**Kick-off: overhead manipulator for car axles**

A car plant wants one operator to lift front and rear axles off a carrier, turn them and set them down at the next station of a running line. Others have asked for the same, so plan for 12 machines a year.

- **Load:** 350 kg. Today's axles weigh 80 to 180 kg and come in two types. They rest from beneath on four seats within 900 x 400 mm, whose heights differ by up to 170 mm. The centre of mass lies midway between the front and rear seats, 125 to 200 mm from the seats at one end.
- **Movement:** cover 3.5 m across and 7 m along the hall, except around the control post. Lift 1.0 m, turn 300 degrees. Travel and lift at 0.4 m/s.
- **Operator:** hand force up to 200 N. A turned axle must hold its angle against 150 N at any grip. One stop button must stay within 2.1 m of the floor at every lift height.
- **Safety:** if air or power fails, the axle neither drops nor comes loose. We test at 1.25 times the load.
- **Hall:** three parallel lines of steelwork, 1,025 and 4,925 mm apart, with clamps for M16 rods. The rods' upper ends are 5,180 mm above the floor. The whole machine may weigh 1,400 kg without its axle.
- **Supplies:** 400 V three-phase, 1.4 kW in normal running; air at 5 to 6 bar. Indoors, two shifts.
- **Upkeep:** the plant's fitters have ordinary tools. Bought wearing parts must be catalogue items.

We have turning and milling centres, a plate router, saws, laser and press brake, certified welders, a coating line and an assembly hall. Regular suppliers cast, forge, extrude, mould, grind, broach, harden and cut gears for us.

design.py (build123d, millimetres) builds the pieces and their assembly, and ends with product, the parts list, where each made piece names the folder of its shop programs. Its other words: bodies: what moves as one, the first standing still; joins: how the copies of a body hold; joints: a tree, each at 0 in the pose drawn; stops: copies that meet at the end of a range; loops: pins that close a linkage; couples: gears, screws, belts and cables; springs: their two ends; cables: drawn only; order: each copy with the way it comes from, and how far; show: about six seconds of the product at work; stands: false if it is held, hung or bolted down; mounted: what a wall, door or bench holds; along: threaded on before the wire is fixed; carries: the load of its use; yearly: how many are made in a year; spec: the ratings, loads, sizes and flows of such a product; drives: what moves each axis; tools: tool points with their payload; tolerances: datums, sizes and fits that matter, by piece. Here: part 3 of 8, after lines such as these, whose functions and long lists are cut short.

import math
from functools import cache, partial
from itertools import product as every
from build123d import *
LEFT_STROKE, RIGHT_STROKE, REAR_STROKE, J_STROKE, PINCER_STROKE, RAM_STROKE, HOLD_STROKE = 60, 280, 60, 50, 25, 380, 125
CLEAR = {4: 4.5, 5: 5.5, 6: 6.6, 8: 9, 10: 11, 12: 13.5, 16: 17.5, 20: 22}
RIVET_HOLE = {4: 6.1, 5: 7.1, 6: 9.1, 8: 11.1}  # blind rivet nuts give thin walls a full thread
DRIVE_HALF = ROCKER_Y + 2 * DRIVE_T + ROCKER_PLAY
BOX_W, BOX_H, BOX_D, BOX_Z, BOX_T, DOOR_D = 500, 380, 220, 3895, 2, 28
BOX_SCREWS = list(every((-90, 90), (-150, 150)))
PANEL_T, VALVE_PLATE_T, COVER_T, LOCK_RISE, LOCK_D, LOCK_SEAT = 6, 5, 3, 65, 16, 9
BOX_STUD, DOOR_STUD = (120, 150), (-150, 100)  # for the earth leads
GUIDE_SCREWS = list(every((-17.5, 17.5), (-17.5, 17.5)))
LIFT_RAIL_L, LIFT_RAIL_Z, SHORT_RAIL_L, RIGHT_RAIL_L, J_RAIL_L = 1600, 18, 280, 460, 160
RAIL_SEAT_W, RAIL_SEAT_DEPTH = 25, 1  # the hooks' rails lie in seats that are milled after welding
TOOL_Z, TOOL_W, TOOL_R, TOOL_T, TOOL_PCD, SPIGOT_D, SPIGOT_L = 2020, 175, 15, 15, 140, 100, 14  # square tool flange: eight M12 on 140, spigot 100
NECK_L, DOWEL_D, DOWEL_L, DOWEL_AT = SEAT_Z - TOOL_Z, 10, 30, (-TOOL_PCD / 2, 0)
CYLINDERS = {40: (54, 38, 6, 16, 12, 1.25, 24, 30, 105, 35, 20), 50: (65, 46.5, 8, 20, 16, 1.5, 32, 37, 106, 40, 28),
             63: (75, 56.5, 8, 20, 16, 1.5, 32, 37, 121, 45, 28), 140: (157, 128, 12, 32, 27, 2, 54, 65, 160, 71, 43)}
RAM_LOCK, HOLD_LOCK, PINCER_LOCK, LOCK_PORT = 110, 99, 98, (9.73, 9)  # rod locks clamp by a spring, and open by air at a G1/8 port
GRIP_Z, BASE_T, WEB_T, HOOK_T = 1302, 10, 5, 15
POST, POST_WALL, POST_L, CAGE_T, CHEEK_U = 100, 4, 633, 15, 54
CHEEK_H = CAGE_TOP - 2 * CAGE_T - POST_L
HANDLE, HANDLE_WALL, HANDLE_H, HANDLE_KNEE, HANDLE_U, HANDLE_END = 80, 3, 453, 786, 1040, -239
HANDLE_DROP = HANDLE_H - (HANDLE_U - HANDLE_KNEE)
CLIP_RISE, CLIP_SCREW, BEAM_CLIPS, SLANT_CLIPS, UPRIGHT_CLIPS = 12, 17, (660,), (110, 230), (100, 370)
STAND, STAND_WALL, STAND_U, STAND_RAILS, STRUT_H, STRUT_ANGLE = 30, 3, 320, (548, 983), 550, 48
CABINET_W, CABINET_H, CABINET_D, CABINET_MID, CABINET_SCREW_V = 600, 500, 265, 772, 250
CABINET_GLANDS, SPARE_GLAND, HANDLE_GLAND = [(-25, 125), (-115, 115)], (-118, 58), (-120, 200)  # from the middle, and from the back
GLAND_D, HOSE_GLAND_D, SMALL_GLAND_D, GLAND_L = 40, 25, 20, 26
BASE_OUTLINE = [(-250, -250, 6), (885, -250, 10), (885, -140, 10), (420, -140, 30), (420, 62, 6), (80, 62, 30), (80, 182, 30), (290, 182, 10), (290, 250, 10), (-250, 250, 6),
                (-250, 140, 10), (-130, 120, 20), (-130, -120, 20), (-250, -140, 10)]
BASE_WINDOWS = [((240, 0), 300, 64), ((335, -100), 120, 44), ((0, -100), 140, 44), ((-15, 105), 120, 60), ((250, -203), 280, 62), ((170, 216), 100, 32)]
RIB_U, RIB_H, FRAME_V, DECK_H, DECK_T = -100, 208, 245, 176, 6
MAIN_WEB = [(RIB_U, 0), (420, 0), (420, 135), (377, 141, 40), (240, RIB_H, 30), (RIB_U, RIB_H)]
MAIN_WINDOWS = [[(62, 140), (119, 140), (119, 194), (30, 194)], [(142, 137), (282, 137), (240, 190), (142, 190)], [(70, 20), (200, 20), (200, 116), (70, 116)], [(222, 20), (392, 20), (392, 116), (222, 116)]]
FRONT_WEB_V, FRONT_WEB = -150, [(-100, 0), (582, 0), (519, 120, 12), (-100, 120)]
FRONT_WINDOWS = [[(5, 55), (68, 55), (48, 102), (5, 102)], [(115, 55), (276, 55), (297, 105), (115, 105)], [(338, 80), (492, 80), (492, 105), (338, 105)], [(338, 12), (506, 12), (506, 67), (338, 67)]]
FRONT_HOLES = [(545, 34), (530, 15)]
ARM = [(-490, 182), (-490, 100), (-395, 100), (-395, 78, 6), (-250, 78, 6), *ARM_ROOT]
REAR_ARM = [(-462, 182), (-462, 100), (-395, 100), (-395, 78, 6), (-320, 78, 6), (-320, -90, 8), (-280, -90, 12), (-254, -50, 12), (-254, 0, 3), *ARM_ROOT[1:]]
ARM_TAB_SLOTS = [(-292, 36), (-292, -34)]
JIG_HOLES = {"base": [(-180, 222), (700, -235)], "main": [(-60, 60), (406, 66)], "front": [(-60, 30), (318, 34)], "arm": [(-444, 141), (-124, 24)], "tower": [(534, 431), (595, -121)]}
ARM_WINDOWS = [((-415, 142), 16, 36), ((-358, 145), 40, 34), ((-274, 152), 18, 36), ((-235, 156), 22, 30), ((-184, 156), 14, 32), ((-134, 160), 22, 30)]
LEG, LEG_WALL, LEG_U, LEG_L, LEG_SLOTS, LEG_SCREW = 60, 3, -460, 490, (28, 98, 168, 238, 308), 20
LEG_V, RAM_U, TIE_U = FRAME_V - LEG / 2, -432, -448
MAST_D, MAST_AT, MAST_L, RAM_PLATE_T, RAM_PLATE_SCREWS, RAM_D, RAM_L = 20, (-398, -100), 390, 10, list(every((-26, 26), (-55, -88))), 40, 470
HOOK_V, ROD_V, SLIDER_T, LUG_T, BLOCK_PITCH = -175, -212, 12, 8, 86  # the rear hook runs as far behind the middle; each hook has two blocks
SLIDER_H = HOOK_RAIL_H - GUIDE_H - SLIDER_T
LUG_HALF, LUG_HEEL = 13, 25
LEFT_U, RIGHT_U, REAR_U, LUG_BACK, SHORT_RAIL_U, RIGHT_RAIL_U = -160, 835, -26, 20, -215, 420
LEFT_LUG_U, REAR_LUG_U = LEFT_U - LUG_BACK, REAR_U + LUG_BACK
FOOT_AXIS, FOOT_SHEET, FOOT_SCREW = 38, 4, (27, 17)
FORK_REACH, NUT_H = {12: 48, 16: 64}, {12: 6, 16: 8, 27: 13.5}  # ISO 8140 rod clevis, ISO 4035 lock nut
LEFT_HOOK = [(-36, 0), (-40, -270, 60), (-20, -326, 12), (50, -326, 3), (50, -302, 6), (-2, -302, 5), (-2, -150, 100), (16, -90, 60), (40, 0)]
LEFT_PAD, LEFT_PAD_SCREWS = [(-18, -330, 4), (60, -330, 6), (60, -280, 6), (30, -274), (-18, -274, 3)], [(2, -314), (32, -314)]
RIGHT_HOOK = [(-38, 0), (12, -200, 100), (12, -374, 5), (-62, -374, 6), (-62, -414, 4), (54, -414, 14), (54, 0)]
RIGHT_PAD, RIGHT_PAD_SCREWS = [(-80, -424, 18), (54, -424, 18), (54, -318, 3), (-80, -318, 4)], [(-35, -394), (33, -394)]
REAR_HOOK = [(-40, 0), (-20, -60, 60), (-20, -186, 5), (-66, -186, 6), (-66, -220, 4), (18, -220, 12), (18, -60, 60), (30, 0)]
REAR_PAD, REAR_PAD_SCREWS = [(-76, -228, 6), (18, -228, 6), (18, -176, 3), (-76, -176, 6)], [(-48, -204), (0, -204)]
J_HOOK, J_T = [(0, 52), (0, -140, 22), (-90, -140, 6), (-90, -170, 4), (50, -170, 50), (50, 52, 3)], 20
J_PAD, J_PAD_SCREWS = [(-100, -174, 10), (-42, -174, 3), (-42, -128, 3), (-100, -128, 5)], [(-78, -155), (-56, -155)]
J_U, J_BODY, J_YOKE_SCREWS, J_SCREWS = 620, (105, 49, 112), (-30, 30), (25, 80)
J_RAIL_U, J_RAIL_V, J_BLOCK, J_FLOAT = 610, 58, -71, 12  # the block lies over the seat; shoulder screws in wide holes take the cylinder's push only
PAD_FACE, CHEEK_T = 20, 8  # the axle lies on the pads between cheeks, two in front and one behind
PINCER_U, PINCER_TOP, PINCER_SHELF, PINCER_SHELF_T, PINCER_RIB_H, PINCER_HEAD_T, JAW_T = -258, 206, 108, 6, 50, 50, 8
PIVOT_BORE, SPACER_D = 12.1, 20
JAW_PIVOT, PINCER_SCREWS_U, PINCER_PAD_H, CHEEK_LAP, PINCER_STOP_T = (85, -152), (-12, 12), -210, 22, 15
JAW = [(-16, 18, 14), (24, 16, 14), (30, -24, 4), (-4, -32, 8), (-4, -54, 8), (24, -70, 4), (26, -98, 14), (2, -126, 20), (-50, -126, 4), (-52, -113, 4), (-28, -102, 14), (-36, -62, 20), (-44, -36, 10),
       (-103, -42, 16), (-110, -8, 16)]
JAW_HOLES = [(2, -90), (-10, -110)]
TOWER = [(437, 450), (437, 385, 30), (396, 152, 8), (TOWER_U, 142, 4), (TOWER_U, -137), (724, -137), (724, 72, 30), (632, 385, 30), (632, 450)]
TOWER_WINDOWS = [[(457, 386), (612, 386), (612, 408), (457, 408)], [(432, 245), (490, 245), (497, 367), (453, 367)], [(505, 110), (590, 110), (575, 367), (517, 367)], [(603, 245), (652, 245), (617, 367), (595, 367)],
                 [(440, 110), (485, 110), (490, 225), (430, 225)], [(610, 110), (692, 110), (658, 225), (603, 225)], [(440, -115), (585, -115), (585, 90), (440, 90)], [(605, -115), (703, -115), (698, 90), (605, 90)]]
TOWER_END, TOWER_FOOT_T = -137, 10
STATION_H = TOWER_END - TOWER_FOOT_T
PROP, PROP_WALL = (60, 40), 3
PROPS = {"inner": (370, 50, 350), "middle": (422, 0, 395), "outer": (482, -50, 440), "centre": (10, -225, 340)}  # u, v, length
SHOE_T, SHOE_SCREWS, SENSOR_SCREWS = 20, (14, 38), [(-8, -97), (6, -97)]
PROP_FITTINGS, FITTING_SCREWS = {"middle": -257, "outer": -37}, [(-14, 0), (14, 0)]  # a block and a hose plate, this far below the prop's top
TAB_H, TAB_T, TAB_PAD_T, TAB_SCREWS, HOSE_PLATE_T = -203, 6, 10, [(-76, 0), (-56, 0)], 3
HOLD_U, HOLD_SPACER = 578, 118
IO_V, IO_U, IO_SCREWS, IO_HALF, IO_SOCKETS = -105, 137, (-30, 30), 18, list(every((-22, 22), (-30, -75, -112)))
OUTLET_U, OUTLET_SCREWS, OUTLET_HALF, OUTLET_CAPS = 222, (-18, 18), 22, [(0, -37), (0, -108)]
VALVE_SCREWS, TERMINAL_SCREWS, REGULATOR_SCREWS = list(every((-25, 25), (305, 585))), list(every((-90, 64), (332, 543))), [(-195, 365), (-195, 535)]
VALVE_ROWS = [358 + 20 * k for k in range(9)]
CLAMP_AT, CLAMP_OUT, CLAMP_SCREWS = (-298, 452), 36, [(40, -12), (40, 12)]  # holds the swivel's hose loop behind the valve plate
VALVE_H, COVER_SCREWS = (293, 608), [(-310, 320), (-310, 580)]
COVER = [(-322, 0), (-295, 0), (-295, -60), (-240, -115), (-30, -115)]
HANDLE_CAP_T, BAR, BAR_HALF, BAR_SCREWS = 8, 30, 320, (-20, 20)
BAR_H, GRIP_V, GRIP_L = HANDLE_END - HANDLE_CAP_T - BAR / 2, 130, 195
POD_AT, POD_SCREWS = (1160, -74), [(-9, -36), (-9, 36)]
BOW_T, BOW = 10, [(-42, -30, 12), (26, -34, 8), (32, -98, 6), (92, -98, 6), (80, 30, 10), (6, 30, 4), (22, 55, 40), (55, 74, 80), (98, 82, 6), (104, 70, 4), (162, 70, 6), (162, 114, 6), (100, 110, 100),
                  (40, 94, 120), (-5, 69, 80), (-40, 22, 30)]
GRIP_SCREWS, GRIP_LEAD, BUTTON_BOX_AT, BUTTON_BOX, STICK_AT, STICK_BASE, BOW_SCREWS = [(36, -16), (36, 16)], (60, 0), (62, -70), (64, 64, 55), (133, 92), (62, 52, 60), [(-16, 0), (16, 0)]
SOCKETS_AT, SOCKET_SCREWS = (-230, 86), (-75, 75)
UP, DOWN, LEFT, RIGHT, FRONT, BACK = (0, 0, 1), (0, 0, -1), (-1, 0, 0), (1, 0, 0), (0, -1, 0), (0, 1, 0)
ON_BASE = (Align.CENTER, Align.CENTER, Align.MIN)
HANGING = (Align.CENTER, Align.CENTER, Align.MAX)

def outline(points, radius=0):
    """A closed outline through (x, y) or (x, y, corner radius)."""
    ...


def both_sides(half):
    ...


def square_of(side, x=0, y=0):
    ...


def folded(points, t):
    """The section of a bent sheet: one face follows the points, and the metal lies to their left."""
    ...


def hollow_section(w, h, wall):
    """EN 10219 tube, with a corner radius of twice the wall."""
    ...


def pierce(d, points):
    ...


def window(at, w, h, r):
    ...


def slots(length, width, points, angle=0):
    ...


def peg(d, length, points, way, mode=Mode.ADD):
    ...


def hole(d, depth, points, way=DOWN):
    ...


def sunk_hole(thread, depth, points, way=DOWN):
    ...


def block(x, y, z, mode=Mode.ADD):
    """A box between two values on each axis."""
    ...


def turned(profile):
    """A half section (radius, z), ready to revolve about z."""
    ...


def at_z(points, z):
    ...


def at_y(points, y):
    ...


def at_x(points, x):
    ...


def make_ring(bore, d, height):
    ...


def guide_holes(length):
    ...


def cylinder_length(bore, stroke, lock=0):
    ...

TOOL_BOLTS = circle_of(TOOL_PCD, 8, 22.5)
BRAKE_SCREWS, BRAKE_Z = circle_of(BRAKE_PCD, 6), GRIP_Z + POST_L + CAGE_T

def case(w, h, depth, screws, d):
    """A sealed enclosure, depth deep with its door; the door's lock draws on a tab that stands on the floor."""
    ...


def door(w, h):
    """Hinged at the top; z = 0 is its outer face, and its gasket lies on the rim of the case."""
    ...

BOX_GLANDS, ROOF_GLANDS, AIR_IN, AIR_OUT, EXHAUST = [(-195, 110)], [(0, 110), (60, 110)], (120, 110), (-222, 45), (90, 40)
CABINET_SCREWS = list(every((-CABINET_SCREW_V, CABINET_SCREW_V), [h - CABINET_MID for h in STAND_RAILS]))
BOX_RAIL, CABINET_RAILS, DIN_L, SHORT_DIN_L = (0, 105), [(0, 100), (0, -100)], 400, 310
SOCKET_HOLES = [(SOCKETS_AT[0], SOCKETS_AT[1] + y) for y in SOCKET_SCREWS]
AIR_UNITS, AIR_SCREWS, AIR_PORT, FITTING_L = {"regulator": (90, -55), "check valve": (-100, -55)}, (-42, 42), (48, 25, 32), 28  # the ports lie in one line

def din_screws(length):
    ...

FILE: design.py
@cache
def make_column_box():
    with BuildPart() as box:
        add(case(BOX_W, BOX_H, BOX_D, BOX_SCREWS, 8))
        hole(GLAND_D + 0.5, BOX_T, at_y(BOX_GLANDS, -BOX_H / 2), BACK)
        hole(SMALL_GLAND_D + 0.5, BOX_T, at_y(ROOF_GLANDS, BOX_H / 2), FRONT)
        hole(HOSE_GLAND_D + 0.5, BOX_T, at_y([AIR_IN], BOX_H / 2), FRONT)
        hole(HOSE_GLAND_D + 0.5, BOX_T, at_y([AIR_OUT, EXHAUST], -BOX_H / 2), BACK)
        peg(6, 12, at_x([BOX_STUD], BOX_W / 2), LEFT)
    return box.part


@cache
def make_column_door():
    with BuildPart() as part:
        add(door(BOX_W, BOX_H))
        peg(6, 12, at_z([DOOR_STUD], 0), UP)
    return part.part


@cache
def make_cabinet():
    with BuildPart() as box:
        add(case(CABINET_W, CABINET_H, CABINET_D, CABINET_SCREWS, 6))
        hole(GLAND_D + 0.5, BOX_T, at_x(CABINET_GLANDS, -CABINET_W / 2), RIGHT)
        hole(SMALL_GLAND_D + 0.5, BOX_T, at_x([SPARE_GLAND], -CABINET_W / 2), RIGHT)
        hole(SMALL_GLAND_D + 0.5, BOX_T, at_y([HANDLE_GLAND], -CABINET_H / 2), BACK)
        hole(CLEAR[5], BOX_T, at_z(SOCKET_HOLES, 0), UP)
        hole(18, BOX_T, [(*SOCKETS_AT, 0)], UP)
    return box.part


@cache
def make_cabinet_door():
    return door(CABINET_W, CABINET_H)


@cache
def make_box_panel():
    with BuildPart() as panel:
        with BuildSketch():
            RectangleRounded(BOX_W - 50, BOX_H - 40, 6)
            window((0, -BOX_H / 2), 50, 2 * LOCK_RISE + 40, 6)  # passes the lock's tab
            pierce(CLEAR[8], BOX_SCREWS)
            window((0, 30), 380, 70, 15)
            pierce(5, [(BOX_RAIL[0] + x, BOX_RAIL[1]) for x in din_screws(DIN_L)] + [(x + k, y) for x, y in AIR_UNITS.values() for k in AIR_SCREWS])
        extrude(amount=PANEL_T)
    return panel.part


@cache
def make_cabinet_panel():
    with BuildPart() as panel:
        with BuildSketch():
            RectangleRounded(CABINET_W - 60, CABINET_H - 28, 6)
            for y, h in ((0, 150), (-180, 70), (175, 70)):
                window((0, y), 420, h, 15)
            window((0, -CABINET_H / 2), 50, 2 * LOCK_RISE, 6)  # passes the lock's tab
            pierce(CLEAR[6], CABINET_SCREWS)
            pierce(5, [(x + k, y) for x, y in CABINET_RAILS for k in din_screws(DIN_L)] + SOCKET_HOLES)
            pierce(18, [SOCKETS_AT])
        extrude(amount=PANEL_T)
    return panel.part


@cache
def make_door_lock():
    """A captive M6 spindle under a square key plate."""
    with BuildPart() as lock:
        with BuildSketch():
            RectangleRounded(40, 40, 6)
        extrude(amount=4)
        Cylinder(11, 9, align=ON_BASE)
        block((-4, 4), (-4, 4), (4, 9), Mode.SUBTRACT)
        Cylinder(LOCK_D / 2, LOCK_SEAT, align=HANGING)  # seats on the tab
        Cylinder(3, 20, align=HANGING)
    return lock.part


@cache
def make_gland(d, bore):
    """EN 62444 gland, with a thread of 1.5 pitch."""
    with BuildPart() as gland:
        r = d / 2
        revolve(turned([(bore / 2, -10), (r, -10), (r, 0), (r + 6, 0), (r + 6, 8), (r + 3, 8), (r + 3, GLAND_L), (bore / 2, GLAND_L)]), Axis.Z)
    return gland.part


@cache
def make_gland_nut(d):
    with BuildPart() as nut:
        with BuildSketch():
            RegularPolygon(d / 2 + 4, 6, major_radius=False)
            pierce(d, [(0, 0)])
        extrude(amount=-5)
    return nut.part


@cache
def make_blind_plug(d):
    with BuildPart() as plug:
        revolve(turned([(0, -10), (d / 2, -10), (d / 2, 0), (d / 2 + 3, 0), (d / 2 + 3, 4, 2), (0, 4)]), Axis.Z)
        block((-6, 6), (-1, 1), (2, 4), Mode.SUBTRACT)
    return plug.part


@cache
def make_bulkhead_silencer():
    with BuildPart() as silencer:
        r = HOSE_GLAND_D / 2
        revolve(turned([(8, -22), (10, -22), (10, -10), (r, -10), (r, 0), (r + 4, 0), (r + 4, 24, 3), (0, 24), (0, 12), (8, 12)]), Axis.Z)
    return silencer.part


@cache
def make_socket_strip():
    with BuildPart() as strip:
        block((-18, 18), (-85, 85), (0, 5))
        block((-18, 18), (-65, 65), (0, 32))
        peg(22, 18, [(0, y, 32) for y in (-45, -15, 15, 45)], UP)
        peg(14, 12, [(0, 0, 0)], DOWN)  # its cable grip
        hole(CLEAR[5], 5, [(0, y, 5) for y in SOCKET_SCREWS])
    return strip.part


@cache
def make_din_rail(length):
    """EN 60715 rail, 35 x 7.5."""
    with BuildPart() as rail:
        extrude(Plane.YZ * outline(both_sides([(13.5, 0), (13.5, 6.5), (17.5, 6.5), (17.5, 7.5), (12.5, 7.5), (12.5, 1)])), amount=length / 2, both=True)
        hole(CLEAR[5], 1, [(x, 0, 0) for x in din_screws(length)], UP)
    return rail.part


@cache
def make_din_module(width, height, depth, slices):
    """A row of slices with terminal ledges, clipped on the rail."""
    with BuildPart() as module:
        extrude(Plane.YZ * outline(both_sides([(height / 2, 4), (height / 2, 0.65 * depth), (0.32 * height, 0.65 * depth), (0.32 * height, depth)])), amount=width / 2, both=True)
        block((-width, width), (-17.5, 17.5), (6.5, 7.5), Mode.SUBTRACT)
        block((-width, width), (-16.9, 16.9), (0, 7), Mode.SUBTRACT)
        step = width / slices
        with Locations(*[(step * k - width / 2, 0, depth) for k in range(1, slices)] or [(0, 0, depth)]):
            Box(1, height, 3, mode=Mode.SUBTRACT)
        hole(min(5, step - 3), 8, [(step * (k + 0.5) - width / 2, y * height, 0.65 * depth) for k in range(slices) for y in (-0.41, 0.41)])
    return module.part


@cache
def make_air_unit(height, depth, knob, fittings=False):
    """A valve body on a foot with two screws, with ports at its sides and a bonnet on top; a G1/2 one has push-in fittings for the 16 hose."""
    reach, level, out = AIR_PORT if fittings else (*AIR_PORT[:2], depth / 2)
    with BuildPart() as unit:
        block((-32, 32), (-height / 2, height / 2), (0, depth))
        fillet(unit.edges().filter_by(Axis.Y), 5)
        block((-50, 50), (-12, 12), (0, 5))
        peg(knob, 40, [(0, height / 2, depth / 2)], BACK)
        peg(40, 12, [(0, 0, depth)], UP)
        peg(28 if fittings else 20, 2 * reach, [(-reach, level, out)], RIGHT)
        if fittings:
            peg(24, 2 * (reach + FITTING_L), [(-reach - FITTING_L, level, out)], RIGHT)
            peg(24, FITTING_L, [(0, -height / 2, out)], FRONT)
        hole(CLEAR[5], 5, [(x, 0, 5) for x in AIR_SCREWS])
    return unit.part


# Gripper frame. Upright plates are drawn as (u, h), cross plates as (v, h), level ones as (u, v).

@cache
def make_gripper_post():
    with BuildPart() as post:
        extrude(hollow_section(POST, POST, POST_WALL), amount=POST_L)
        hole(RIVET_HOLE[8], POST_WALL, at_y(VALVE_SCREWS, -POST / 2), BACK)
    return post.part


@cache
def make_cage_floor():
    with BuildPart() as floor:
        with BuildSketch():
            RectangleRounded(150, 120, 12)
            pierce(50, [(0, 0)])
            pierce(6, BRAKE_SCREWS)
        extrude(amount=CAGE_T)
    return floor.part


@cache
def make_cage_cheek():
    with BuildPart() as cheek:
        extrude(outline([(-55, 0), (55, 0), (50, CHEEK_H / 2, 30), (55, CHEEK_H), (-55, CHEEK_H), (-50, CHEEK_H / 2, 30)]), amount=8)
    return cheek.part


@cache
def make_cage_flange():
    with BuildPart() as flange:
        with BuildSketch():
            RectangleRounded(TOOL_W, TOOL_W, TOOL_R)
            pierce(SPIGOT_D + 0.3, [(0, 0)])
            pierce(12, TOOL_BOLTS)
            pierce(DOWEL_D + 0.2, [DOWEL_AT])
        extrude(amount=CAGE_T)
    return flange.part


def mitred(size, wall, length, start, end):
    """Square tube along z; a mitre moves the cut by tan(angle) times x."""
    with BuildPart() as tube:
        extrude(Pos(0, 0, -size) * hollow_section(size, size, wall), amount=length + 2 * size)
        for z, angle, keep in ((0, start, Keep.TOP), (length, end, Keep.BOTTOM)):
            split(bisect_by=Plane((0, 0, z), z_dir=(-math.tan(math.radians(angle)), 0, 1)), keep=keep)
    return tube.part


KNEE = 22.5
HANDLE_TOP_L, HANDLE_SLANT_L, HANDLE_DOWN_L = HANDLE_KNEE - POST / 2, (HANDLE_U - HANDLE_KNEE) * math.sqrt(2), HANDLE_DROP - HANDLE_END
STRUT_L = (STAND_U - STAND / 2 - POST / 2) / math.cos(math.radians(STRUT_ANGLE))
STUB_LENGTH, UPRIGHT_L = STAND_RAILS[0] - STAND / 2 - HANDLE_H - HANDLE / 2, STAND_RAILS[1] - STAND_RAILS[0] - STAND


def handle_tube(length, start, end, clips):
    with BuildPart() as tube:
        add(mitred(HANDLE, HANDLE_WALL, length, start, end))
        hole(RIVET_HOLE[5], HANDLE_WALL, [(CLIP_SCREW, -HANDLE / 2, z) for z in clips], BACK)
    return tube.part


@cache
def make_cable_clip():
    with BuildPart() as clip:
        with BuildSketch():
            add(outline([(-11, 0), (CLIP_SCREW + 8, 0), (CLIP_SCREW + 8, -4), (10, -4), (10, -CLIP_RISE - 10, 8), (-11, -CLIP_RISE - 10, 8)]))
            pierce(12.4, [(0, -CLIP_RISE)])
        extrude(amount=10, both=True)
        hole(CLEAR[5], 4, [(CLIP_SCREW, 0, 0)], FRONT)
    return clip.part


@cache
def make_handle_beam():
    with BuildPart() as beam:
        add(handle_tube(HANDLE_TOP_L, 0, -KNEE, BEAM_CLIPS))
        hole(25, HANDLE_WALL, [(0, -HANDLE / 2, 70)], BACK)
    return beam.part


@cache
def make_handle_slant():
    return handle_tube(HANDLE_SLANT_L, KNEE, -KNEE, SLANT_CLIPS)


@cache
def make_handle_upright():
    return handle_tube(HANDLE_DOWN_L, KNEE, 0, UPRIGHT_CLIPS)


@cache
def make_handle_cap():
    with BuildPart() as cap:
        with BuildSketch():
            RectangleRounded(HANDLE, HANDLE, 2 * HANDLE_WALL)
            pierce(8, [(0, v) for v in BAR_SCREWS])
        extrude(amount=HANDLE_CAP_T)
    return cap.part


def stand_tube(length, start=0):
    with BuildPart() as tube:
        add(mitred(STAND, STAND_WALL, length, start, start))
        hole(4.5, STAND_WALL, [(0, STAND / 2, length / 2)], FRONT)  # vent
    return tube.part


@cache
def make_stand_strut():
    return stand_tube(STRUT_L, -STRUT_ANGLE)


@cache
def make_stand_stub():
    return stand_tube(STUB_LENGTH)


@cache
def make_stand_upright():
    return stand_tube(UPRIGHT_L)


@cache
def make_stand_rail():
    with BuildPart() as rail:
        extrude(hollow_section(STAND, STAND, STAND_WALL), amount=CABINET_W / 2, both=True)
        hole(RIVET_HOLE[6], STAND_WALL, [(STAND / 2, 0, v) for v in (-CABINET_SCREW_V, CABINET_SCREW_V)], LEFT)
    return rail.part


def lattice(shape, windows, jig=(), holes=()):
    with BuildPart() as plate:
        with BuildSketch():
            add(outline(shape))
            for opening in windows:
                add(outline(opening, 5), mode=Mode.SUBTRACT)
            for d, points in ((CLEAR[6], jig), (12, holes)):
                if points:
                    pierce(d, points)
        extrude(amount=WEB_T)
    return plate.part


@cache
def make_main_web():
    return lattice(MAIN_WEB, MAIN_WINDOWS, JIG_HOLES["main"])


@cache
def make_front_web():
    return lattice(FRONT_WEB, FRONT_WINDOWS, JIG_HOLES["front"], FRONT_HOLES)


@cache
def make_tower_plate():
    return lattice(TOWER, TOWER_WINDOWS, JIG_HOLES["tower"])


def arm_plate(shape, tab_slots=()):
    with BuildPart() as arm:
        with BuildSketch():
            add(outline(shape))
            for at, w, h in ARM_WINDOWS:
                window(at, w, h, 3)
            slots(125, 6, [(-192, 64)], 43)
            pierce(11, [(-146, 62)])
            pierce(CLEAR[6], JIG_HOLES["arm"])
            if tab_slots:
                slots(44, 11, tab_slots, 90)
        extrude(amount=WEB_T)
    return arm.part


@cache
def make_arm_plate():
    return arm_plate(ARM)


@cache
def make_rear_arm_plate():
    return arm_plate(REAR_ARM, ARM_TAB_SLOTS)


@cache
def make_frame_rib():
    with BuildPart() as rib:
        with BuildSketch():
            add(outline(both_sides([(FRAME_V, 0), (FRAME_V, RIB_H)])))
            for v in (-150, 150):
                for h in (58, 150):
                    window((v, h), 130, 58, 10)
            window((0, 104), 60, 140, 10)
        extrude(amount=WEB_T)
    return rib.part


@cache
def make_arm_brace():
    """Lies on the rib and a main web, and takes the pull of an arm's upper edge."""
    edge = RIB_U - WEB_T
    return lattice([(edge, POST / 2), (60, POST / 2), (60, 62), (edge + 25, FRAME_V), (edge, FRAME_V)], [[(-75, 80), (5, 80), (-75, 180)]])


@cache
def make_leg_tie():
    with BuildPart() as tie:
        with BuildSketch():
            add(outline(both_sides([(FRAME_V - LEG, 70), (FRAME_V - LEG, DECK_H)])))
            for v in (-112, 0, 112):
                window((v, 123), 92, 62, 8)
        extrude(amount=WEB_T)
    return tie.part


@cache
def make_tower_rib():
    with BuildPart() as rib:
        with BuildSketch():
            add(outline(both_sides([(POST / 2, 0), (POST / 2, 135)])))
            window((0, 68), 50, 85, 10)
        extrude(amount=WEB_T)
    return rib.part


def hook_cylinder(lug_u, out, way=1):
    """Where the shoulder of the rod and the front face of the cylinder lie, if the rod points that way along u."""
    shoulder = lug_u - way * (FORK_REACH[12] + NUT_H[12])
    return shoulder, shoulder - way * (CYLINDERS[40][7] + out)


def foot_screws(face, stroke, way=1):
    along, across = FOOT_SCREW
    return list(every((face + way * along, face - way * (cylinder_length(40, stroke) + along)), (way * ROD_V - across, way * ROD_V + across)))


LEFT_SHOULDER, LEFT_FACE = hook_cylinder(LEFT_LUG_U, 0)
RIGHT_SHOULDER, RIGHT_FACE = hook_cylinder(RIGHT_U, RIGHT_STROKE)
REAR_SHOULDER, REAR_FACE = hook_cylinder(REAR_LUG_U, 0, -1)
LEFT_FOOT_SCREWS, RIGHT_FOOT_SCREWS, REAR_FOOT_SCREWS = foot_screws(LEFT_FACE, LEFT_STROKE), foot_screws(RIGHT_FACE, RIGHT_STROKE), foot_screws(REAR_FACE, REAR_STROKE, -1)
HOOK_RAILS = [(SHORT_RAIL_U, HOOK_V, SHORT_RAIL_L), (RIGHT_RAIL_U, HOOK_V, RIGHT_RAIL_L), (SHORT_RAIL_U, -HOOK_V, SHORT_RAIL_L)]
HOOK_RAIL_SCREWS = [(start + u, v) for start, v, length in HOOK_RAILS for u in guide_holes(length)]
J_RAIL = (J_RAIL_U, J_RAIL_V, J_RAIL_L)

J_RAIL_SCREWS = [(J_RAIL_U + u, J_RAIL_V) for u in guide_holes(J_RAIL_L)]
IO_HOLES = [(IO_U + u, IO_V) for u in IO_SCREWS] + [(OUTLET_U + u, IO_V) for u in OUTLET_SCREWS]
RAM_HOLES = [(RAM_U + u, LEG_V + v) for u, v in RAM_PLATE_SCREWS]
PINCER_SCREWS = square_of(CYLINDERS[63][1], PINCER_U)
HOLD_SCREWS = square_of(CYLINDERS[50][1], HOLD_U)
J_HOLES = [(J_U + u, 0) for u in J_SCREWS]


def rail_seats(rails):
    """In the underside of a plate, for each (start, v, length)."""
    with BuildSketch() as seats:
        for start, v, length in rails:
            with Locations((start + length / 2, v)):
                SlotCenterToCenter(length, RAIL_SEAT_W)
    return seats.sketch


@cache
def make_base_plate():
    with BuildPart() as base:
        with BuildSketch():
            add(outline(BASE_OUTLINE))
            for at, w, h in BASE_WINDOWS:
                window(at, w, h, 12)
            pierce(64, [(0, 0)])
            window((BASE_OUTLINE[0][0], ROD_V), 2 * (LEFT_LUG_U + LEFT_STROKE + LUG_HALF + 2 - BASE_OUTLINE[0][0]), LUG_T + 6, 2)  # open to the edge
            window((RIGHT_U - RIGHT_STROKE / 2, ROD_V), RIGHT_STROKE + 2 * LUG_HALF + 4, LUG_T + 6, 2)
            window((REAR_LUG_U - REAR_STROKE / 2, -ROD_V), REAR_STROKE + 2 * LUG_HALF + 4, LUG_T + 6, 2)
            pierce(6, HOOK_RAIL_SCREWS + RIGHT_FOOT_SCREWS + REAR_FOOT_SCREWS)
            pierce(CLEAR[6], IO_HOLES + JIG_HOLES["base"])
        extrude(amount=BASE_T)
        extrude(rail_seats(HOOK_RAILS), amount=RAIL_SEAT_DEPTH, mode=Mode.SUBTRACT)
    return base.part


@cache
def make_arm_deck():
    left = LEG_U - LEG / 2
    with BuildPart() as deck:
        with BuildSketch():
            add(outline([(left, -FRAME_V), (-222, -FRAME_V), (-222, -182, 8), (-375, -182, 25), (-375, FRAME_V), (left + 20, FRAME_V), (left + 20, -140, 20), (left, -175, 20)]))
            window((-420, 20), 46, 170, 12)
            pierce(48, [(RAM_U, LEG_V)])
            pierce(6, LEFT_FOOT_SCREWS + RAM_HOLES)
            pierce(CLEAR[10], [MAST_AT])
        extrude(amount=DECK_T)
    return deck.part


@cache
def make_pincer_shelf():
    with BuildPart() as shelf:
        with BuildSketch():
            with Locations((PINCER_U, 0)):
                RectangleRounded(PINCER_SHELF, PINCER_SHELF, 4)
            pierce(CLEAR[8], PINCER_SCREWS)
        extrude(amount=PINCER_SHELF_T)
    return shelf.part


@cache
def make_pincer_rib():
    """Two of them carry the shelf between the arm plates."""
    with BuildPart() as rib:
        low = DECK_H - PINCER_RIB_H
        extrude(outline(both_sides([(70, PINCER_TOP - PINCER_RIB_H, 60), (160, low, 60), (FRAME_V, low), (FRAME_V, DECK_H), (160, DECK_H, 40), (70, PINCER_TOP, 40)])), amount=WEB_T)
    return rib.part


@cache
def make_tower_foot():
    with BuildPart() as foot:
        with BuildSketch():
            add(outline([(330, -10), (440, -80), (522, -80), (545, -55), (732, -55), (732, 26), (772, 26), (772, 80), (330, 80)], 8))
            pierce(CLEAR[8], HOLD_SCREWS + J_HOLES)
            pierce(6, J_RAIL_SCREWS)
        extrude(amount=TOWER_FOOT_T)
        extrude(rail_seats([J_RAIL]), amount=RAIL_SEAT_DEPTH, mode=Mode.SUBTRACT)
    return foot.part


@cache
def make_slotted_leg():
    with BuildPart() as leg:
        extrude(hollow_section(LEG, LEG, LEG_WALL), amount=LEG_L)
        with BuildSketch(Plane.XZ):
            with Locations(*[(0, h + 20) for h in LEG_SLOTS]):
                SlotOverall(38, 10, rotation=90)
        extrude(amount=LEG, both=True, mode=Mode.SUBTRACT)
        hole(CLEAR[4], LEG, [(-LEG / 2, 0, LEG_SCREW)], RIGHT)
    return leg.part


def prop_tube(name):
    """Hangs from z = 0, with rivet nuts in its front for a shoe and its fitting."""
    length = PROPS[name][2]
    with BuildPart() as tube:
        extrude(hollow_section(*PROP, PROP_WALL), amount=-length)
        hole(RIVET_HOLE[6], PROP_WALL, [(0, -PROP[1] / 2, h - length) for h in SHOE_SCREWS], BACK)
        if name in PROP_FITTINGS:
            hole(RIVET_HOLE[6], PROP_WALL, [(u, -PROP[1] / 2, PROP_FITTINGS[name]) for u, _ in FITTING_SCREWS], BACK)
    return tube.part


@cache
def make_inner_prop():
    return prop_tube("inner")


@cache
def make_middle_prop():
    return prop_tube("middle")


@cache
def make_outer_prop():
    return prop_tube("outer")


@cache
def make_centre_post():
    return prop_tube("centre")


@cache
def make_post_flag():
    with BuildPart() as flag:
        extrude(outline([(-24, 40), (-24, 52), (-105, 52, 3), (-105, 64, 3), (-24, 64, 4), (-24, 148), (85, 148, 4), (85, 120, 4), (45, 120, 8), (24, 95, 8), (24, 40)]), amount=WEB_T)
    return flag.part


@cache
def make_prop_tab():
    """On the back of the inner prop; its finger carries a pad."""
    with BuildPart() as tab:
        with BuildSketch():
            add(outline([(22, 10), (-84, 10, 3), (-84, -10, 3), (-50, -10, 10), (-30, -30, 6), (22, -30)]))
            pierce(5, TAB_SCREWS)
        extrude(amount=TAB_T)
    return tab.part


@cache
def make_tab_pad():
    with BuildPart() as pad:
        extrude(outline([(-90, -12), (-46, -12), (-46, 12), (-90, 12)], 4), amount=TAB_PAD_T)
        sunk_hole(5, TAB_PAD_T, at_z(TAB_SCREWS, TAB_PAD_T))
    return pad.part


@cache
def make_prop_block():
    with BuildPart() as pad:
        extrude(outline([(-36, -14), (26, -14), (26, 14), (-36, 14)], 4), amount=SHOE_T)
        sunk_hole(6, SHOE_T, at_z(FITTING_SCREWS, SHOE_T))
    return pad.part


@cache
def make_hose_plate():
    """The hold-down's hoses are tied to its slots."""
    with BuildPart() as plate:
        with BuildSketch():
            add(outline([(-47, -18), (44, -18), (44, 18), (-47, 18)], 4))
            pierce(CLEAR[6], FITTING_SCREWS)
            slots(18, 5, [(-37, 0), (36, 0)], 90)
        extrude(amount=HOSE_PLATE_T)
    return plate.part


def shoe(shape):
    """On the front of a prop; y = 0 is the prop's lower end."""
    with BuildPart() as part:
        extrude(outline(shape), amount=SHOE_T)
        sunk_hole(6, SHOE_T, [(0, h, SHOE_T) for h in SHOE_SCREWS])
    return part.part


@cache
def make_short_shoe():
    return shoe([(-42, 0, 8), (19, -6, 8), (19, 52, 3), (-42, 52, 3)])


@cache
def make_long_shoe():
    return shoe([(-40, -25, 10), (0, -58, 8), (28, -58, 6), (28, 62, 3), (-40, 62, 3)])


@cache
def make_centre_pad():
    return shoe([(-52, -12, 10), (36, -12, 10), (50, 30, 15), (50, 53, 4), (-72, 53, 4), (-72, 35, 10)])


@cache
def make_part_sensor():
    with BuildPart() as sensor:
        block((-16, 56), (-109, -85), (0, 16))
        fillet(sensor.edges().filter_by(Axis.X), 3)
        hole(CLEAR[4], 16, at_z(SENSOR_SCREWS, 16))
    return sensor.part


PLUG = LEG - 2 * LEG_WALL - 0.5


@cache
def make_leg_pad():
    with BuildPart() as pad:
        extrude(outline([(-32, -32), (42, -32), (42, 32), (-32, 32)], 12), amount=-32)
        with BuildSketch():
            RectangleRounded(PLUG, PLUG, 5)
        extrude(amount=32)
        for side in (-1, 1):
            hole(4, 18, [(side * PLUG / 2, 0, LEG_SCREW)], (-side, 0, 0))
    return pad.part


@cache
def make_ram_bush():
    with BuildPart() as bush:
        with BuildSketch():
            RectangleRounded(PLUG, PLUG, 5)
            pierce(RAM_D + 0.2, [(0, 0)])
        extrude(amount=2 * LEG_SCREW)
        hole(4, PLUG, [(-PLUG / 2, 0, LEG_SCREW)], RIGHT)
    return bush.part


@cache
def make_ram():
    with BuildPart() as ram:
        Cylinder(RAM_D / 2, RAM_L, align=HANGING)
        hole(16, 34, [(0, 0, 0)])
        hole(8, 24, [(0, 0, -RAM_L)], UP)
        hole(10, RAM_D, [(-RAM_D / 2, 0, -55)], RIGHT)  # a bar holds it here while its nut is locked on the bench
    return ram.part


RAM_PAD = [(0, -16), (22, -16), (32, -8), (32, 0), (0, 0)]
HOLD_PAD = [(0, -40), (10, -40), (20, -24), (20, 0), (0, 0)]


@cache
def make_ram_pad():
    with BuildPart() as pad:
        revolve(turned(RAM_PAD), Axis.Z)
        sunk_hole(8, 16, [(0, 0, -16)], UP)
    return pad.part


@cache
def make_hold_down_pad():
    with BuildPart() as pad:
        revolve(turned(HOLD_PAD), Axis.Z)
        hole(16, 31, [(0, 0, 0)])
    return pad.part


@cache
def make_ram_plate():
    with BuildPart() as plate:
        with BuildSketch():
            add(outline([(-44, -100), (44, -100), (44, 44), (-44, 44)], 6))
            pierce(CYLINDERS[63][9] + 0.5, [(0, 0)])
            pierce(CLEAR[6], RAM_PLATE_SCREWS)
        extrude(amount=RAM_PLATE_T)
        sunk_hole(8, RAM_PLATE_T, at_z(square_of(CYLINDERS[63][1]), 0), UP)
    return plate.part


@cache
def make_hose_mast():
    with BuildPart() as mast:
        Cylinder(MAST_D / 2, MAST_L, align=ON_BASE)
        hole(10, 22, [(0, 0, 0)], UP)
    return mast.part


@cache
def make_hold_down_spacer():
    size = CYLINDERS[50][0]
    with BuildPart() as spacer:
        Box(size, size, HOLD_SPACER, align=HANGING)
        hole(CLEAR[8], HOLD_SPACER, at_z(square_of(CYLINDERS[50][1]), 0))
    return spacer.part


# Hooks

SLIDER_SCREWS = [(x + u, v) for x in (0, BLOCK_PITCH) for u, v in GUIDE_SCREWS]


@cache
def make_hook_slider():
    """Lies under two blocks; the second is on the side of the hook's toe."""
    with BuildPart() as slider:
        with BuildSketch():
            add(outline([(-60, -52), (40, -52), (60, -26), (BLOCK_PITCH + 30, -26), (BLOCK_PITCH + 30, 26), (-60, 26)], 6))
            pierce(CLEAR[6], SLIDER_SCREWS)
        extrude(amount=SLIDER_T)
    return slider.part


@cache
def make_j_slider():
    """From the back of the J hook, behind its cylinder, to its block; x = 0 is the face of the yoke."""
    near, far = J_RAIL_V - 28, J_RAIL_V + 28
    with BuildPart() as slider:
        with BuildSketch():
            add(outline([(J_BLOCK - 32, near, 6), (3, near, 3), (3, J_T / 2), (50, J_T / 2), (50, far - 26, 10), (10, far, 10), (J_BLOCK - 32, far, 6)]))
            pierce(CLEAR[6], [(J_BLOCK + u, J_RAIL_V + v) for u, v in GUIDE_SCREWS])
        extrude(amount=SLIDER_T)
    return slider.part


LEFT_AXIS_H = DECK_H + DECK_T + FOOT_AXIS


def hook_lug(axis_h, heel):
    reach = axis_h - SLIDER_H - SLIDER_T
    with BuildPart() as lug:
        with BuildSketch():
            add(outline([(-heel, 0), (LUG_HALF, 0), (LUG_HALF, reach + 16, 10), (-LUG_HALF, reach + 16, 10)]))
            pierce(12.2, [(0, reach)])
        extrude(amount=LUG_T)
    return lug.part


@cache
def make_long_lug():
    return hook_lug(LEFT_AXIS_H, LUG_HEEL)


@cache
def make_short_lug():
    return hook_lug(FOOT_AXIS, LUG_HALF)


def hook(shape, t, screws, lightening=()):
    with BuildPart() as part:
        with BuildSketch():
            add(outline(shape))
            pierce(6, screws)
            if lightening:
                slots(44, 11, lightening, 90)
        extrude(amount=t)
    return part.part


@cache
def make_left_hook():
    return hook(LEFT_HOOK, HOOK_T, LEFT_PAD_SCREWS, [(-19, -h) for h in (85, 155, 225)])


@cache
def make_right_hook():
    return hook(RIGHT_HOOK, HOOK_T, RIGHT_PAD_SCREWS, [(33, -h) for h in (90, 160, 230)])


@cache
def make_rear_hook():
    with BuildPart() as part:
        add(hook(REAR_HOOK, HOOK_T, REAR_PAD_SCREWS))
        hole(4, HOOK_T, at_z(SENSOR_SCREWS, HOOK_T))
    return part.part


@cache
def make_hook_cheek():
    with BuildPart() as cheek:
        extrude(outline([(-62, -196, 3), (12, -196, 3), (12, -150, 3), (-40, -150, 6), (-62, -162, 6)]), amount=WEB_T)
    return cheek.part


@cache
def make_j_hook():
    with BuildPart() as part:
        add(hook(J_HOOK, J_T, J_PAD_SCREWS))
        hole(J_FLOAT, 50, [(0, h, J_T / 2) for h in J_YOKE_SCREWS], RIGHT)
    return part.part


def hook_pad(shape, seat, t, screws, ledge=None):
    """Covers the front of a hook's foot and lies on its top; z = 0 is the hook's back. Above the ledge only the cheek is left."""
    with BuildPart() as pad:
        extrude(outline(shape), amount=t + PAD_FACE)
        extrude(outline(seat), amount=t, mode=Mode.SUBTRACT)
        if ledge:
            extrude(outline(ledge), amount=t + PAD_FACE - CHEEK_T, mode=Mode.SUBTRACT)
        sunk_hole(6, PAD_FACE, at_z(screws, t + PAD_FACE))
    return pad.part


@cache
def make_left_pad():
    return hook_pad(LEFT_PAD, [(-40, -350), (50, -350), (50, -302, 6), (-2, -302, 5), (-2, -260), (-40, -260)], HOOK_T, LEFT_PAD_SCREWS, [(8, -292, 5), (70, -292), (70, -260), (8, -260)])


@cache
def make_right_pad():
    return hook_pad(RIGHT_PAD, [(-62, -450), (70, -450), (70, -300), (12, -300), (12, -374, 5), (-62, -374, 6)], HOOK_T, RIGHT_PAD_SCREWS, [(-90, -338), (0, -338, 7), (0, -300), (-90, -300)])


@cache
def make_rear_pad():
    return hook_pad(REAR_PAD, [(-66, -250), (40, -250), (40, -160), (-20, -160), (-20, -186, 5), (-66, -186, 6)], HOOK_T, REAR_PAD_SCREWS)


@cache
def make_j_pad():
    return hook_pad(J_PAD, [(-90, -190), (-30, -190), (-30, -140), (-90, -140, 6)], J_T, J_PAD_SCREWS)


@cache
def make_cylinder_foot():
    """For ISO 15552 bore 40; x = 0 lies on the cylinder's face."""
    size, square = CYLINDERS[40][:2]
    with BuildPart() as foot:
        extrude(Plane.XZ * folded([(0, FOOT_AXIS + size / 2), (0, 0), (38, 0)], FOOT_SHEET), amount=size / 2, both=True)
        hole(CYLINDERS[40][9] + 0.5, FOOT_SHEET, [(0, 0, FOOT_AXIS)], RIGHT)
        hole(CLEAR[6], FOOT_SHEET, at_x(square_of(square, 0, FOOT_AXIS), 0), RIGHT)
        hole(CLEAR[6], FOOT_SHEET, [(FOOT_SCREW[0], k * FOOT_SCREW[1], 0) for k in (-1, 1)], UP)
    return foot.part


@cache
def make_rod_clevis(d):
    """ISO 8140; z = 0 is its threaded end, and the pin lies along y."""
    reach = FORK_REACH[d]
    with BuildPart() as clevis:
        Cylinder(0.85 * d, 1.5 * d, align=HANGING)
        extrude(Plane.XZ * outline(both_sides([(d, -reach - 1.2 * d, 0.8 * d), (d, -1.5 * d)])), amount=d, both=True)
        block((-d, d), (-d / 2 - 0.3, d / 2 + 0.3), (-2 * d, -2 * reach), Mode.SUBTRACT)
        hole(d, 2 * d, [(0, 0, 0)])
        hole(d + 0.05, 2 * d, [(0, -d, -reach)], BACK)
    return clevis.part


CLIPS = {12: (10, 20, 1.2), 16: (12, 23, 1.3)}  # DIN 6799 by pin: groove, outside, thickness
PINCER_HEAD = CYLINDERS[63][0]
PINS = {"clevis": (12, 24.3), "pincer": (16, 32.3), "jaw": (12, PINCER_HEAD + 2 * WEB_T + 0.4), "rocker": (16, 2 * DRIVE_HALF + 0.8)}  # size, grip


def pin_profile(name):
    d, grip = PINS[name]
    r, groove, end = d / 2 - 0.03, CLIPS[d][0] / 2, grip + CLIPS[d][2] + 0.05
    return [(0, 3), (r + 2.5, 3), (r + 3, 2.5), (r + 3, 0), (r, 0), (r, -grip), (groove, -grip), (groove, -end), (r, -end), (r, -end - 2.2), (r - 0.8, -end - 3), (0, -end - 3)]


def pin(name):
    with BuildPart() as part:
        revolve(turned(pin_profile(name)), Axis.Z)
    return part.part


@cache
def make_clevis_pin():
    return pin("clevis")


@cache
def make_pincer_pin():
    return pin("pincer")


@cache
def make_jaw_pin():
    return pin("jaw")


J_MID = STATION_H - J_BODY[2] / 2
J_YOKE, J_RODS = 12, (-36, 0, 36)


@cache
def make_guided_cylinder():
    """Bore 32 with two guide rods; x = 0 is its rear face."""
    length, thick, high = J_BODY
    with BuildPart() as body:
        block((0, length), (-thick / 2, thick / 2), (-high / 2, high / 2))
        chamfer(body.edges().filter_by(Axis.X), 2)
        for z in (-18, 18):
            block((0, length), (-thick / 2, 4 - thick / 2), (z - 2.5, z + 2.5), Mode.SUBTRACT)
        peg(22, 10, [(14, -thick / 2, 0)], FRONT)  # end-position lock
        hole(16.06, length - 4, [(length, 0, z) for z in J_RODS], LEFT)
        hole(32, J_STROKE + 16, [(12, 0, 0)], RIGHT)
        hole(8, 11, [(x, 0, high / 2) for x in J_SCREWS])
        hole(10, 4, [(x, -thick / 2, z) for x in J_SCREWS for z in (-40, 40)], BACK)
    return body.part


@cache
def make_guided_yoke():
    """x = 0 is the yoke's inner face."""
    length, thick, high = J_BODY
    with BuildPart() as yoke:
        block((0, J_YOKE), (2 - thick / 2, thick / 2 - 2), (2 - high / 2, high / 2 - 2))
        peg(16, length - 11, [(0, 0, z) for z in J_RODS], LEFT)
        peg(31.94, 16, [(11 - length, 0, 0)], RIGHT)
        hole(8, J_YOKE, [(J_YOKE, 0, z) for z in J_YOKE_SCREWS], LEFT)
    return yoke.part


@cache
def make_shoulder_screw():
    """ISO 7379, 10 x 50 with M8."""
    with BuildPart() as screw:
        revolve(turned([(0, 7), (8, 7), (8, 0), (5, 0), (5, -50), (4, -50), (4, -61), (0, -61)]), Axis.Z)
        with BuildSketch(Plane.XY.offset(7)):
            RegularPolygon(2.5, 6, major_radius=False)
        extrude(amount=-4, mode=Mode.SUBTRACT)
    return screw.part


# Pincer

PINCER_FACE = PINCER_TOP - cylinder_length(63, PINCER_STROKE, PINCER_LOCK)
PINCER_SHOULDER = PINCER_FACE - CYLINDERS[63][7] - PINCER_STROKE
CHEEK_TOP = PINCER_FACE - PINCER_HEAD_T + CHEEK_LAP
PINCER_PIN_H = PINCER_SHOULDER - NUT_H[16] - FORK_REACH[16]
JAW_ARM = Vector(-JAW_PIVOT[0], PINCER_PIN_H - JAW_PIVOT[1])
JAW_PLAY = 0.2
SPACERS = (PINCER_HEAD / 2 - JAW_T - 2 * JAW_PLAY, PINCER_HEAD / 2 - JAW_PLAY / 2)


@cache
def make_pincer_head():
    with BuildPart() as head:
        with BuildSketch():
            RectangleRounded(PINCER_HEAD, PINCER_HEAD, 3)
            pierce(CYLINDERS[63][9] + 0.5, [(0, 0)])
            pierce(CLEAR[8], square_of(CYLINDERS[63][1]))
        extrude(amount=PINCER_HEAD_T)
        for side in (-1, 1):
            hole(6, 13, [(u, side * PINCER_HEAD / 2, CHEEK_LAP / 2) for u in PINCER_SCREWS_U], (0, -side, 0))
    return head.part


@cache
def make_pincer_cheek():
    u, h = JAW_PIVOT
    with BuildPart() as cheek:
        with BuildSketch():
            add(outline(both_sides([(22, PINCER_PAD_H - 12, 5), (22, h - 2, 6), (u - 20, h - 2, 10), (u, h - 24, 14), (u + 30, h, 14), (u + 12, h + 44, 20), (46, CHEEK_TOP, 6)])))
            window((0, CHEEK_TOP - 52), 20, 50, 8)
            for side in (-1, 1):
                add(outline([(side * 26, CHEEK_TOP - 24), (side * 26, CHEEK_TOP - 50), (side * 82, CHEEK_TOP - 56)], 4), mode=Mode.SUBTRACT)
            pierce(PIVOT_BORE, [(-u, h), (u, h)])
            pierce(CLEAR[6], [(x, y) for x in PINCER_SCREWS_U for y in (CHEEK_TOP - CHEEK_LAP / 2, PINCER_PAD_H)])
        extrude(amount=WEB_T)
    return cheek.part


@cache
def make_pincer_jaw():
    with BuildPart() as jaw:
        with BuildSketch():
            add(outline(JAW))
            pierce(PIVOT_BORE, [(0, 0)])
            pierce(10, JAW_HOLES)
            slots(24, 16.2, [JAW_ARM * (1 - 1 / JAW_ARM.length)], math.degrees(math.atan(JAW_ARM.Y / JAW_ARM.X)))
        extrude(amount=JAW_T)
    return jaw.part


@cache
def make_short_spacer():
    return make_ring(PIVOT_BORE, SPACER_D, SPACERS[0])


@cache
def make_long_spacer():
    return make_ring(PIVOT_BORE, SPACER_D, SPACERS[1])


@cache
def make_pincer_pad():
    """Between the cheeks, with a vee beneath; z = 0 is the level of its screws."""
    with BuildPart() as pad:
        extrude(Plane.XZ * outline([(0, -14, 10), *both_sides([(22, -26), (22, 12)])]), amount=PINCER_HEAD / 2, both=True)
        for side in (-1, 1):
            hole(6, 22, [(u, side * PINCER_HEAD / 2, 0) for u in PINCER_SCREWS_U], (0, -side, 0))
    return pad.part


@cache
def make_pincer_stop():
    """On the front cheek; the end of the bar lies against it."""
    with BuildPart() as stop:
        extrude(outline([(-23, 12), (25, 12), (25, -58), (35, -58), (35, -82), (-33, -82), (-33, -58), (-23, -58)], 4.5), amount=PINCER_STOP_T)
        sunk_hole(6, PINCER_STOP_T, [(u, 0, PINCER_STOP_T) for u in PINCER_SCREWS_U])
    return stop.part


# Valves and controls on the gripper

@cache
def make_valve_plate():
    with BuildPart() as plate:
        with BuildSketch():
            add(outline(list(zip((-325, 85, 85, -325), sorted(2 * VALVE_H))), 6))
            pierce(CLEAR[8], VALVE_SCREWS)
            pierce(CLEAR[5], [(CLAMP_AT[0] + u, CLAMP_AT[1] + h) for u, h in CLAMP_SCREWS])
            pierce(5, TERMINAL_SCREWS + COVER_SCREWS + [(u + k, h) for u, h in REGULATOR_SCREWS for k in AIR_SCREWS])
        extrude(amount=VALVE_PLATE_T)
    return plate.part


@cache
def make_conduit_clamp():
    """Lies behind z = 0; the hose passes along y."""
    with BuildPart() as clamp:
        block((-20, 50), (-20, 20), (-14, 0))
        peg(68, 40, [(0, -20, -CLAMP_OUT)], BACK)
        hole(57, 40, [(0, -20, -CLAMP_OUT)], BACK)
        hole(5, 12, at_z(CLAMP_SCREWS, 0))
    return clamp.part


@cache
def make_valve_cover():
    """In plan; y = 0 lies on the valve plate."""
    low, high = VALVE_H
    with BuildPart() as cover:
        extrude(Plane.XY.offset(low) * folded(COVER[::-1], COVER_T), amount=high - low, dir=UP)
        block((-112, 0), (-130, -100), (low, 562), Mode.SUBTRACT)
        hole(CLEAR[5], COVER_T, at_y(COVER_SCREWS, 0), FRONT)
    return cover.part


@cache
def make_valve_terminal():
    """Nine valves with push-in fittings on a common block; drawn as (u, h)."""
    with BuildPart() as terminal:
        block((-105, 75), (322, 553), (0, 15))
        block((-105, 75), (343, 533), (0, 55))
        for h in VALVE_ROWS:
            block((-100, 20), (h - 9, h + 9), (55, 98))
        peg(14, 26, [(u, h, 98) for h in VALVE_ROWS for u in (-82, -30)], UP)
        hole(8, 10, [(u, h, 124) for h in VALVE_ROWS for u in (-82, -30)])
        peg(14, 50, [(48, h, 55) for h in VALVE_ROWS], UP)
        hole(8, 10, [(48, h, 105) for h in VALVE_ROWS])
        hole(CLEAR[5], 15, at_z(TERMINAL_SCREWS, 15))
    return terminal.part


BUS_SOCKET = at_y(IO_SOCKETS[4:5], -IO_HALF - 8)


@cache
def make_io_module():
    """Hangs under the base plate, with its M12 sockets to the front."""
    with BuildPart() as module:
        block((-45, 45), (-IO_HALF, IO_HALF), (-130, 0))
        fillet(module.edges().filter_by(Axis.Y), 5)
        peg(20, 8, at_y(IO_SOCKETS, -IO_HALF), FRONT)
        hole(12, 12, at_y(IO_SOCKETS, -IO_HALF - 8), BACK)
        hole(6, 12, [(u, 0, 0) for u in IO_SCREWS])
    return module.part


@cache
def make_bus_plug():
    """An angled M12 plug; its lead leaves toward -x."""
    with BuildPart() as plug:
        block((-34, 12), (-12, 12), (16, 40))
        fillet(plug.edges(), 5)
        Cylinder(9, 18, align=ON_BASE)
        Cylinder(6, 10, align=HANGING)
    return plug.part


@cache
def make_outlet_box():
    """Two capped sockets for the tools that set the gripper up."""
    with BuildPart() as box:
        block((-34, 34), (-OUTLET_HALF, OUTLET_HALF), (-145, 0))
        fillet(box.edges().filter_by(Axis.Y), 6)
        peg(8, 1, at_y(every((-25, 25), (-10, -72, -135)), -OUTLET_HALF), FRONT)  # the lid's screws
        hole(22, 14, at_y(OUTLET_CAPS, -OUTLET_HALF), BACK)
        hole(6, 12, [(u, 0, 0) for u in OUTLET_SCREWS])
    return box.part


@cache
def make_handle_bar():
    """Along z; its screws pass along y."""
    with BuildPart() as bar:
        Box(BAR, BAR, 2 * BAR_HALF)
        hole(CLEAR[8], BAR, [(0, -BAR / 2, v) for v in BAR_SCREWS], BACK)
    return bar.part


@cache
def make_operating_grip():
    """A switch housing, and a sleeve with the enabling bar along z; it is clamped on the square bar."""
    with BuildPart() as grip:
        extrude(outline(both_sides([(36, -48, 30), (36, 80, 14)])).rotate(Axis.Z, -90), amount=70)
        fillet(grip.faces().sort_by(Axis.Z)[-1].edges(), 6)
        revolve(turned([(0, 0), (24, 0), (24, GRIP_L - 14), (28, GRIP_L - 10), (28, GRIP_L, 3), (0, GRIP_L)]), Axis.Z)
        block((-29, -20), (-7, 7), (80, GRIP_L - 24))
        peg(18, 4, [(54, y, 70) for y in (-14, 14)], UP)  # release and brake buttons
        Box(BAR, BAR, BAR_HALF - GRIP_V, align=ON_BASE, mode=Mode.SUBTRACT)
        hole(6, 14, at_z(GRIP_SCREWS, 0), UP)
    return grip.part


@cache
def make_pod_bracket():
    with BuildPart() as bracket:
        with BuildSketch():
            add(outline([(-115, -53), (2, -53), (2, 53), (-115, 53)], 6))
            slots(26, 8, list(every((-64, -46, -28), (-24, 24))), 90)
            pierce(CLEAR[6], POD_SCREWS)
        extrude(amount=WEB_T)
    return bracket.part


@cache
def make_control_pod():
    """z = 0 is its front; the stop button and the lift lever's wheel screw into it."""
    with BuildPart() as pod:
        extrude(outline([(-22, -61, 6), (84, -61, 14), (84, 50, 25), (-22, 61, 6)]), amount=-80)
        hole(6, 14, at_z(POD_SCREWS, 0))
        hole(12, 14, [(40, 0, 0)])
        hole(22, 14, [(84, -12, -40)], LEFT)  # 22 button hole
    return pod.part


BOW_HOLES = GRIP_SCREWS + [(u + x, h + y) for u, h in (BUTTON_BOX_AT, STICK_AT) for x, y in BOW_SCREWS]


@cache
def make_stick_bracket():
    with BuildPart() as bracket:
        with BuildSketch():
            add(outline(BOW))
            window((0, 0), BAR + 1.5, BAR + 1.5, 1.5)
            pierce(CLEAR[6], BOW_HOLES)
            pierce(10, [GRIP_LEAD, BUTTON_BOX_AT, STICK_AT])  # for the leads
        extrude(amount=BOW_T)
    return bracket.part


@cache
def make_button_box():
    w, h, depth = BUTTON_BOX
    with BuildPart() as box:
        Box(w, h, depth, align=ON_BASE)
        fillet(box.edges().filter_by(Axis.Z), 6)
        peg(7, 1, at_z(square_of(w - 14), depth), UP)  # the lid's screws
        hole(22, 14, [(0, 0, depth)])
        hole(6, 14, at_z(BOW_SCREWS, 0), UP)
    return box.part


@cache
def make_joystick_base():
    """The grip's stem enters from beneath."""
    w, h, depth = STICK_BASE
    with BuildPart() as base:
        Box(w, h, depth, align=ON_BASE)
        fillet(base.edges().filter_by(Axis.Z), 5)
        with Locations(*[(x, 0, depth) for x in (-14, 14)]):
            Box(10, h - 20, 4, mode=Mode.SUBTRACT)
        hole(20, 20, [(0, -h / 2, depth / 2)], BACK)
        hole(6, 14, at_z(BOW_SCREWS, 0), UP)
    return base.part
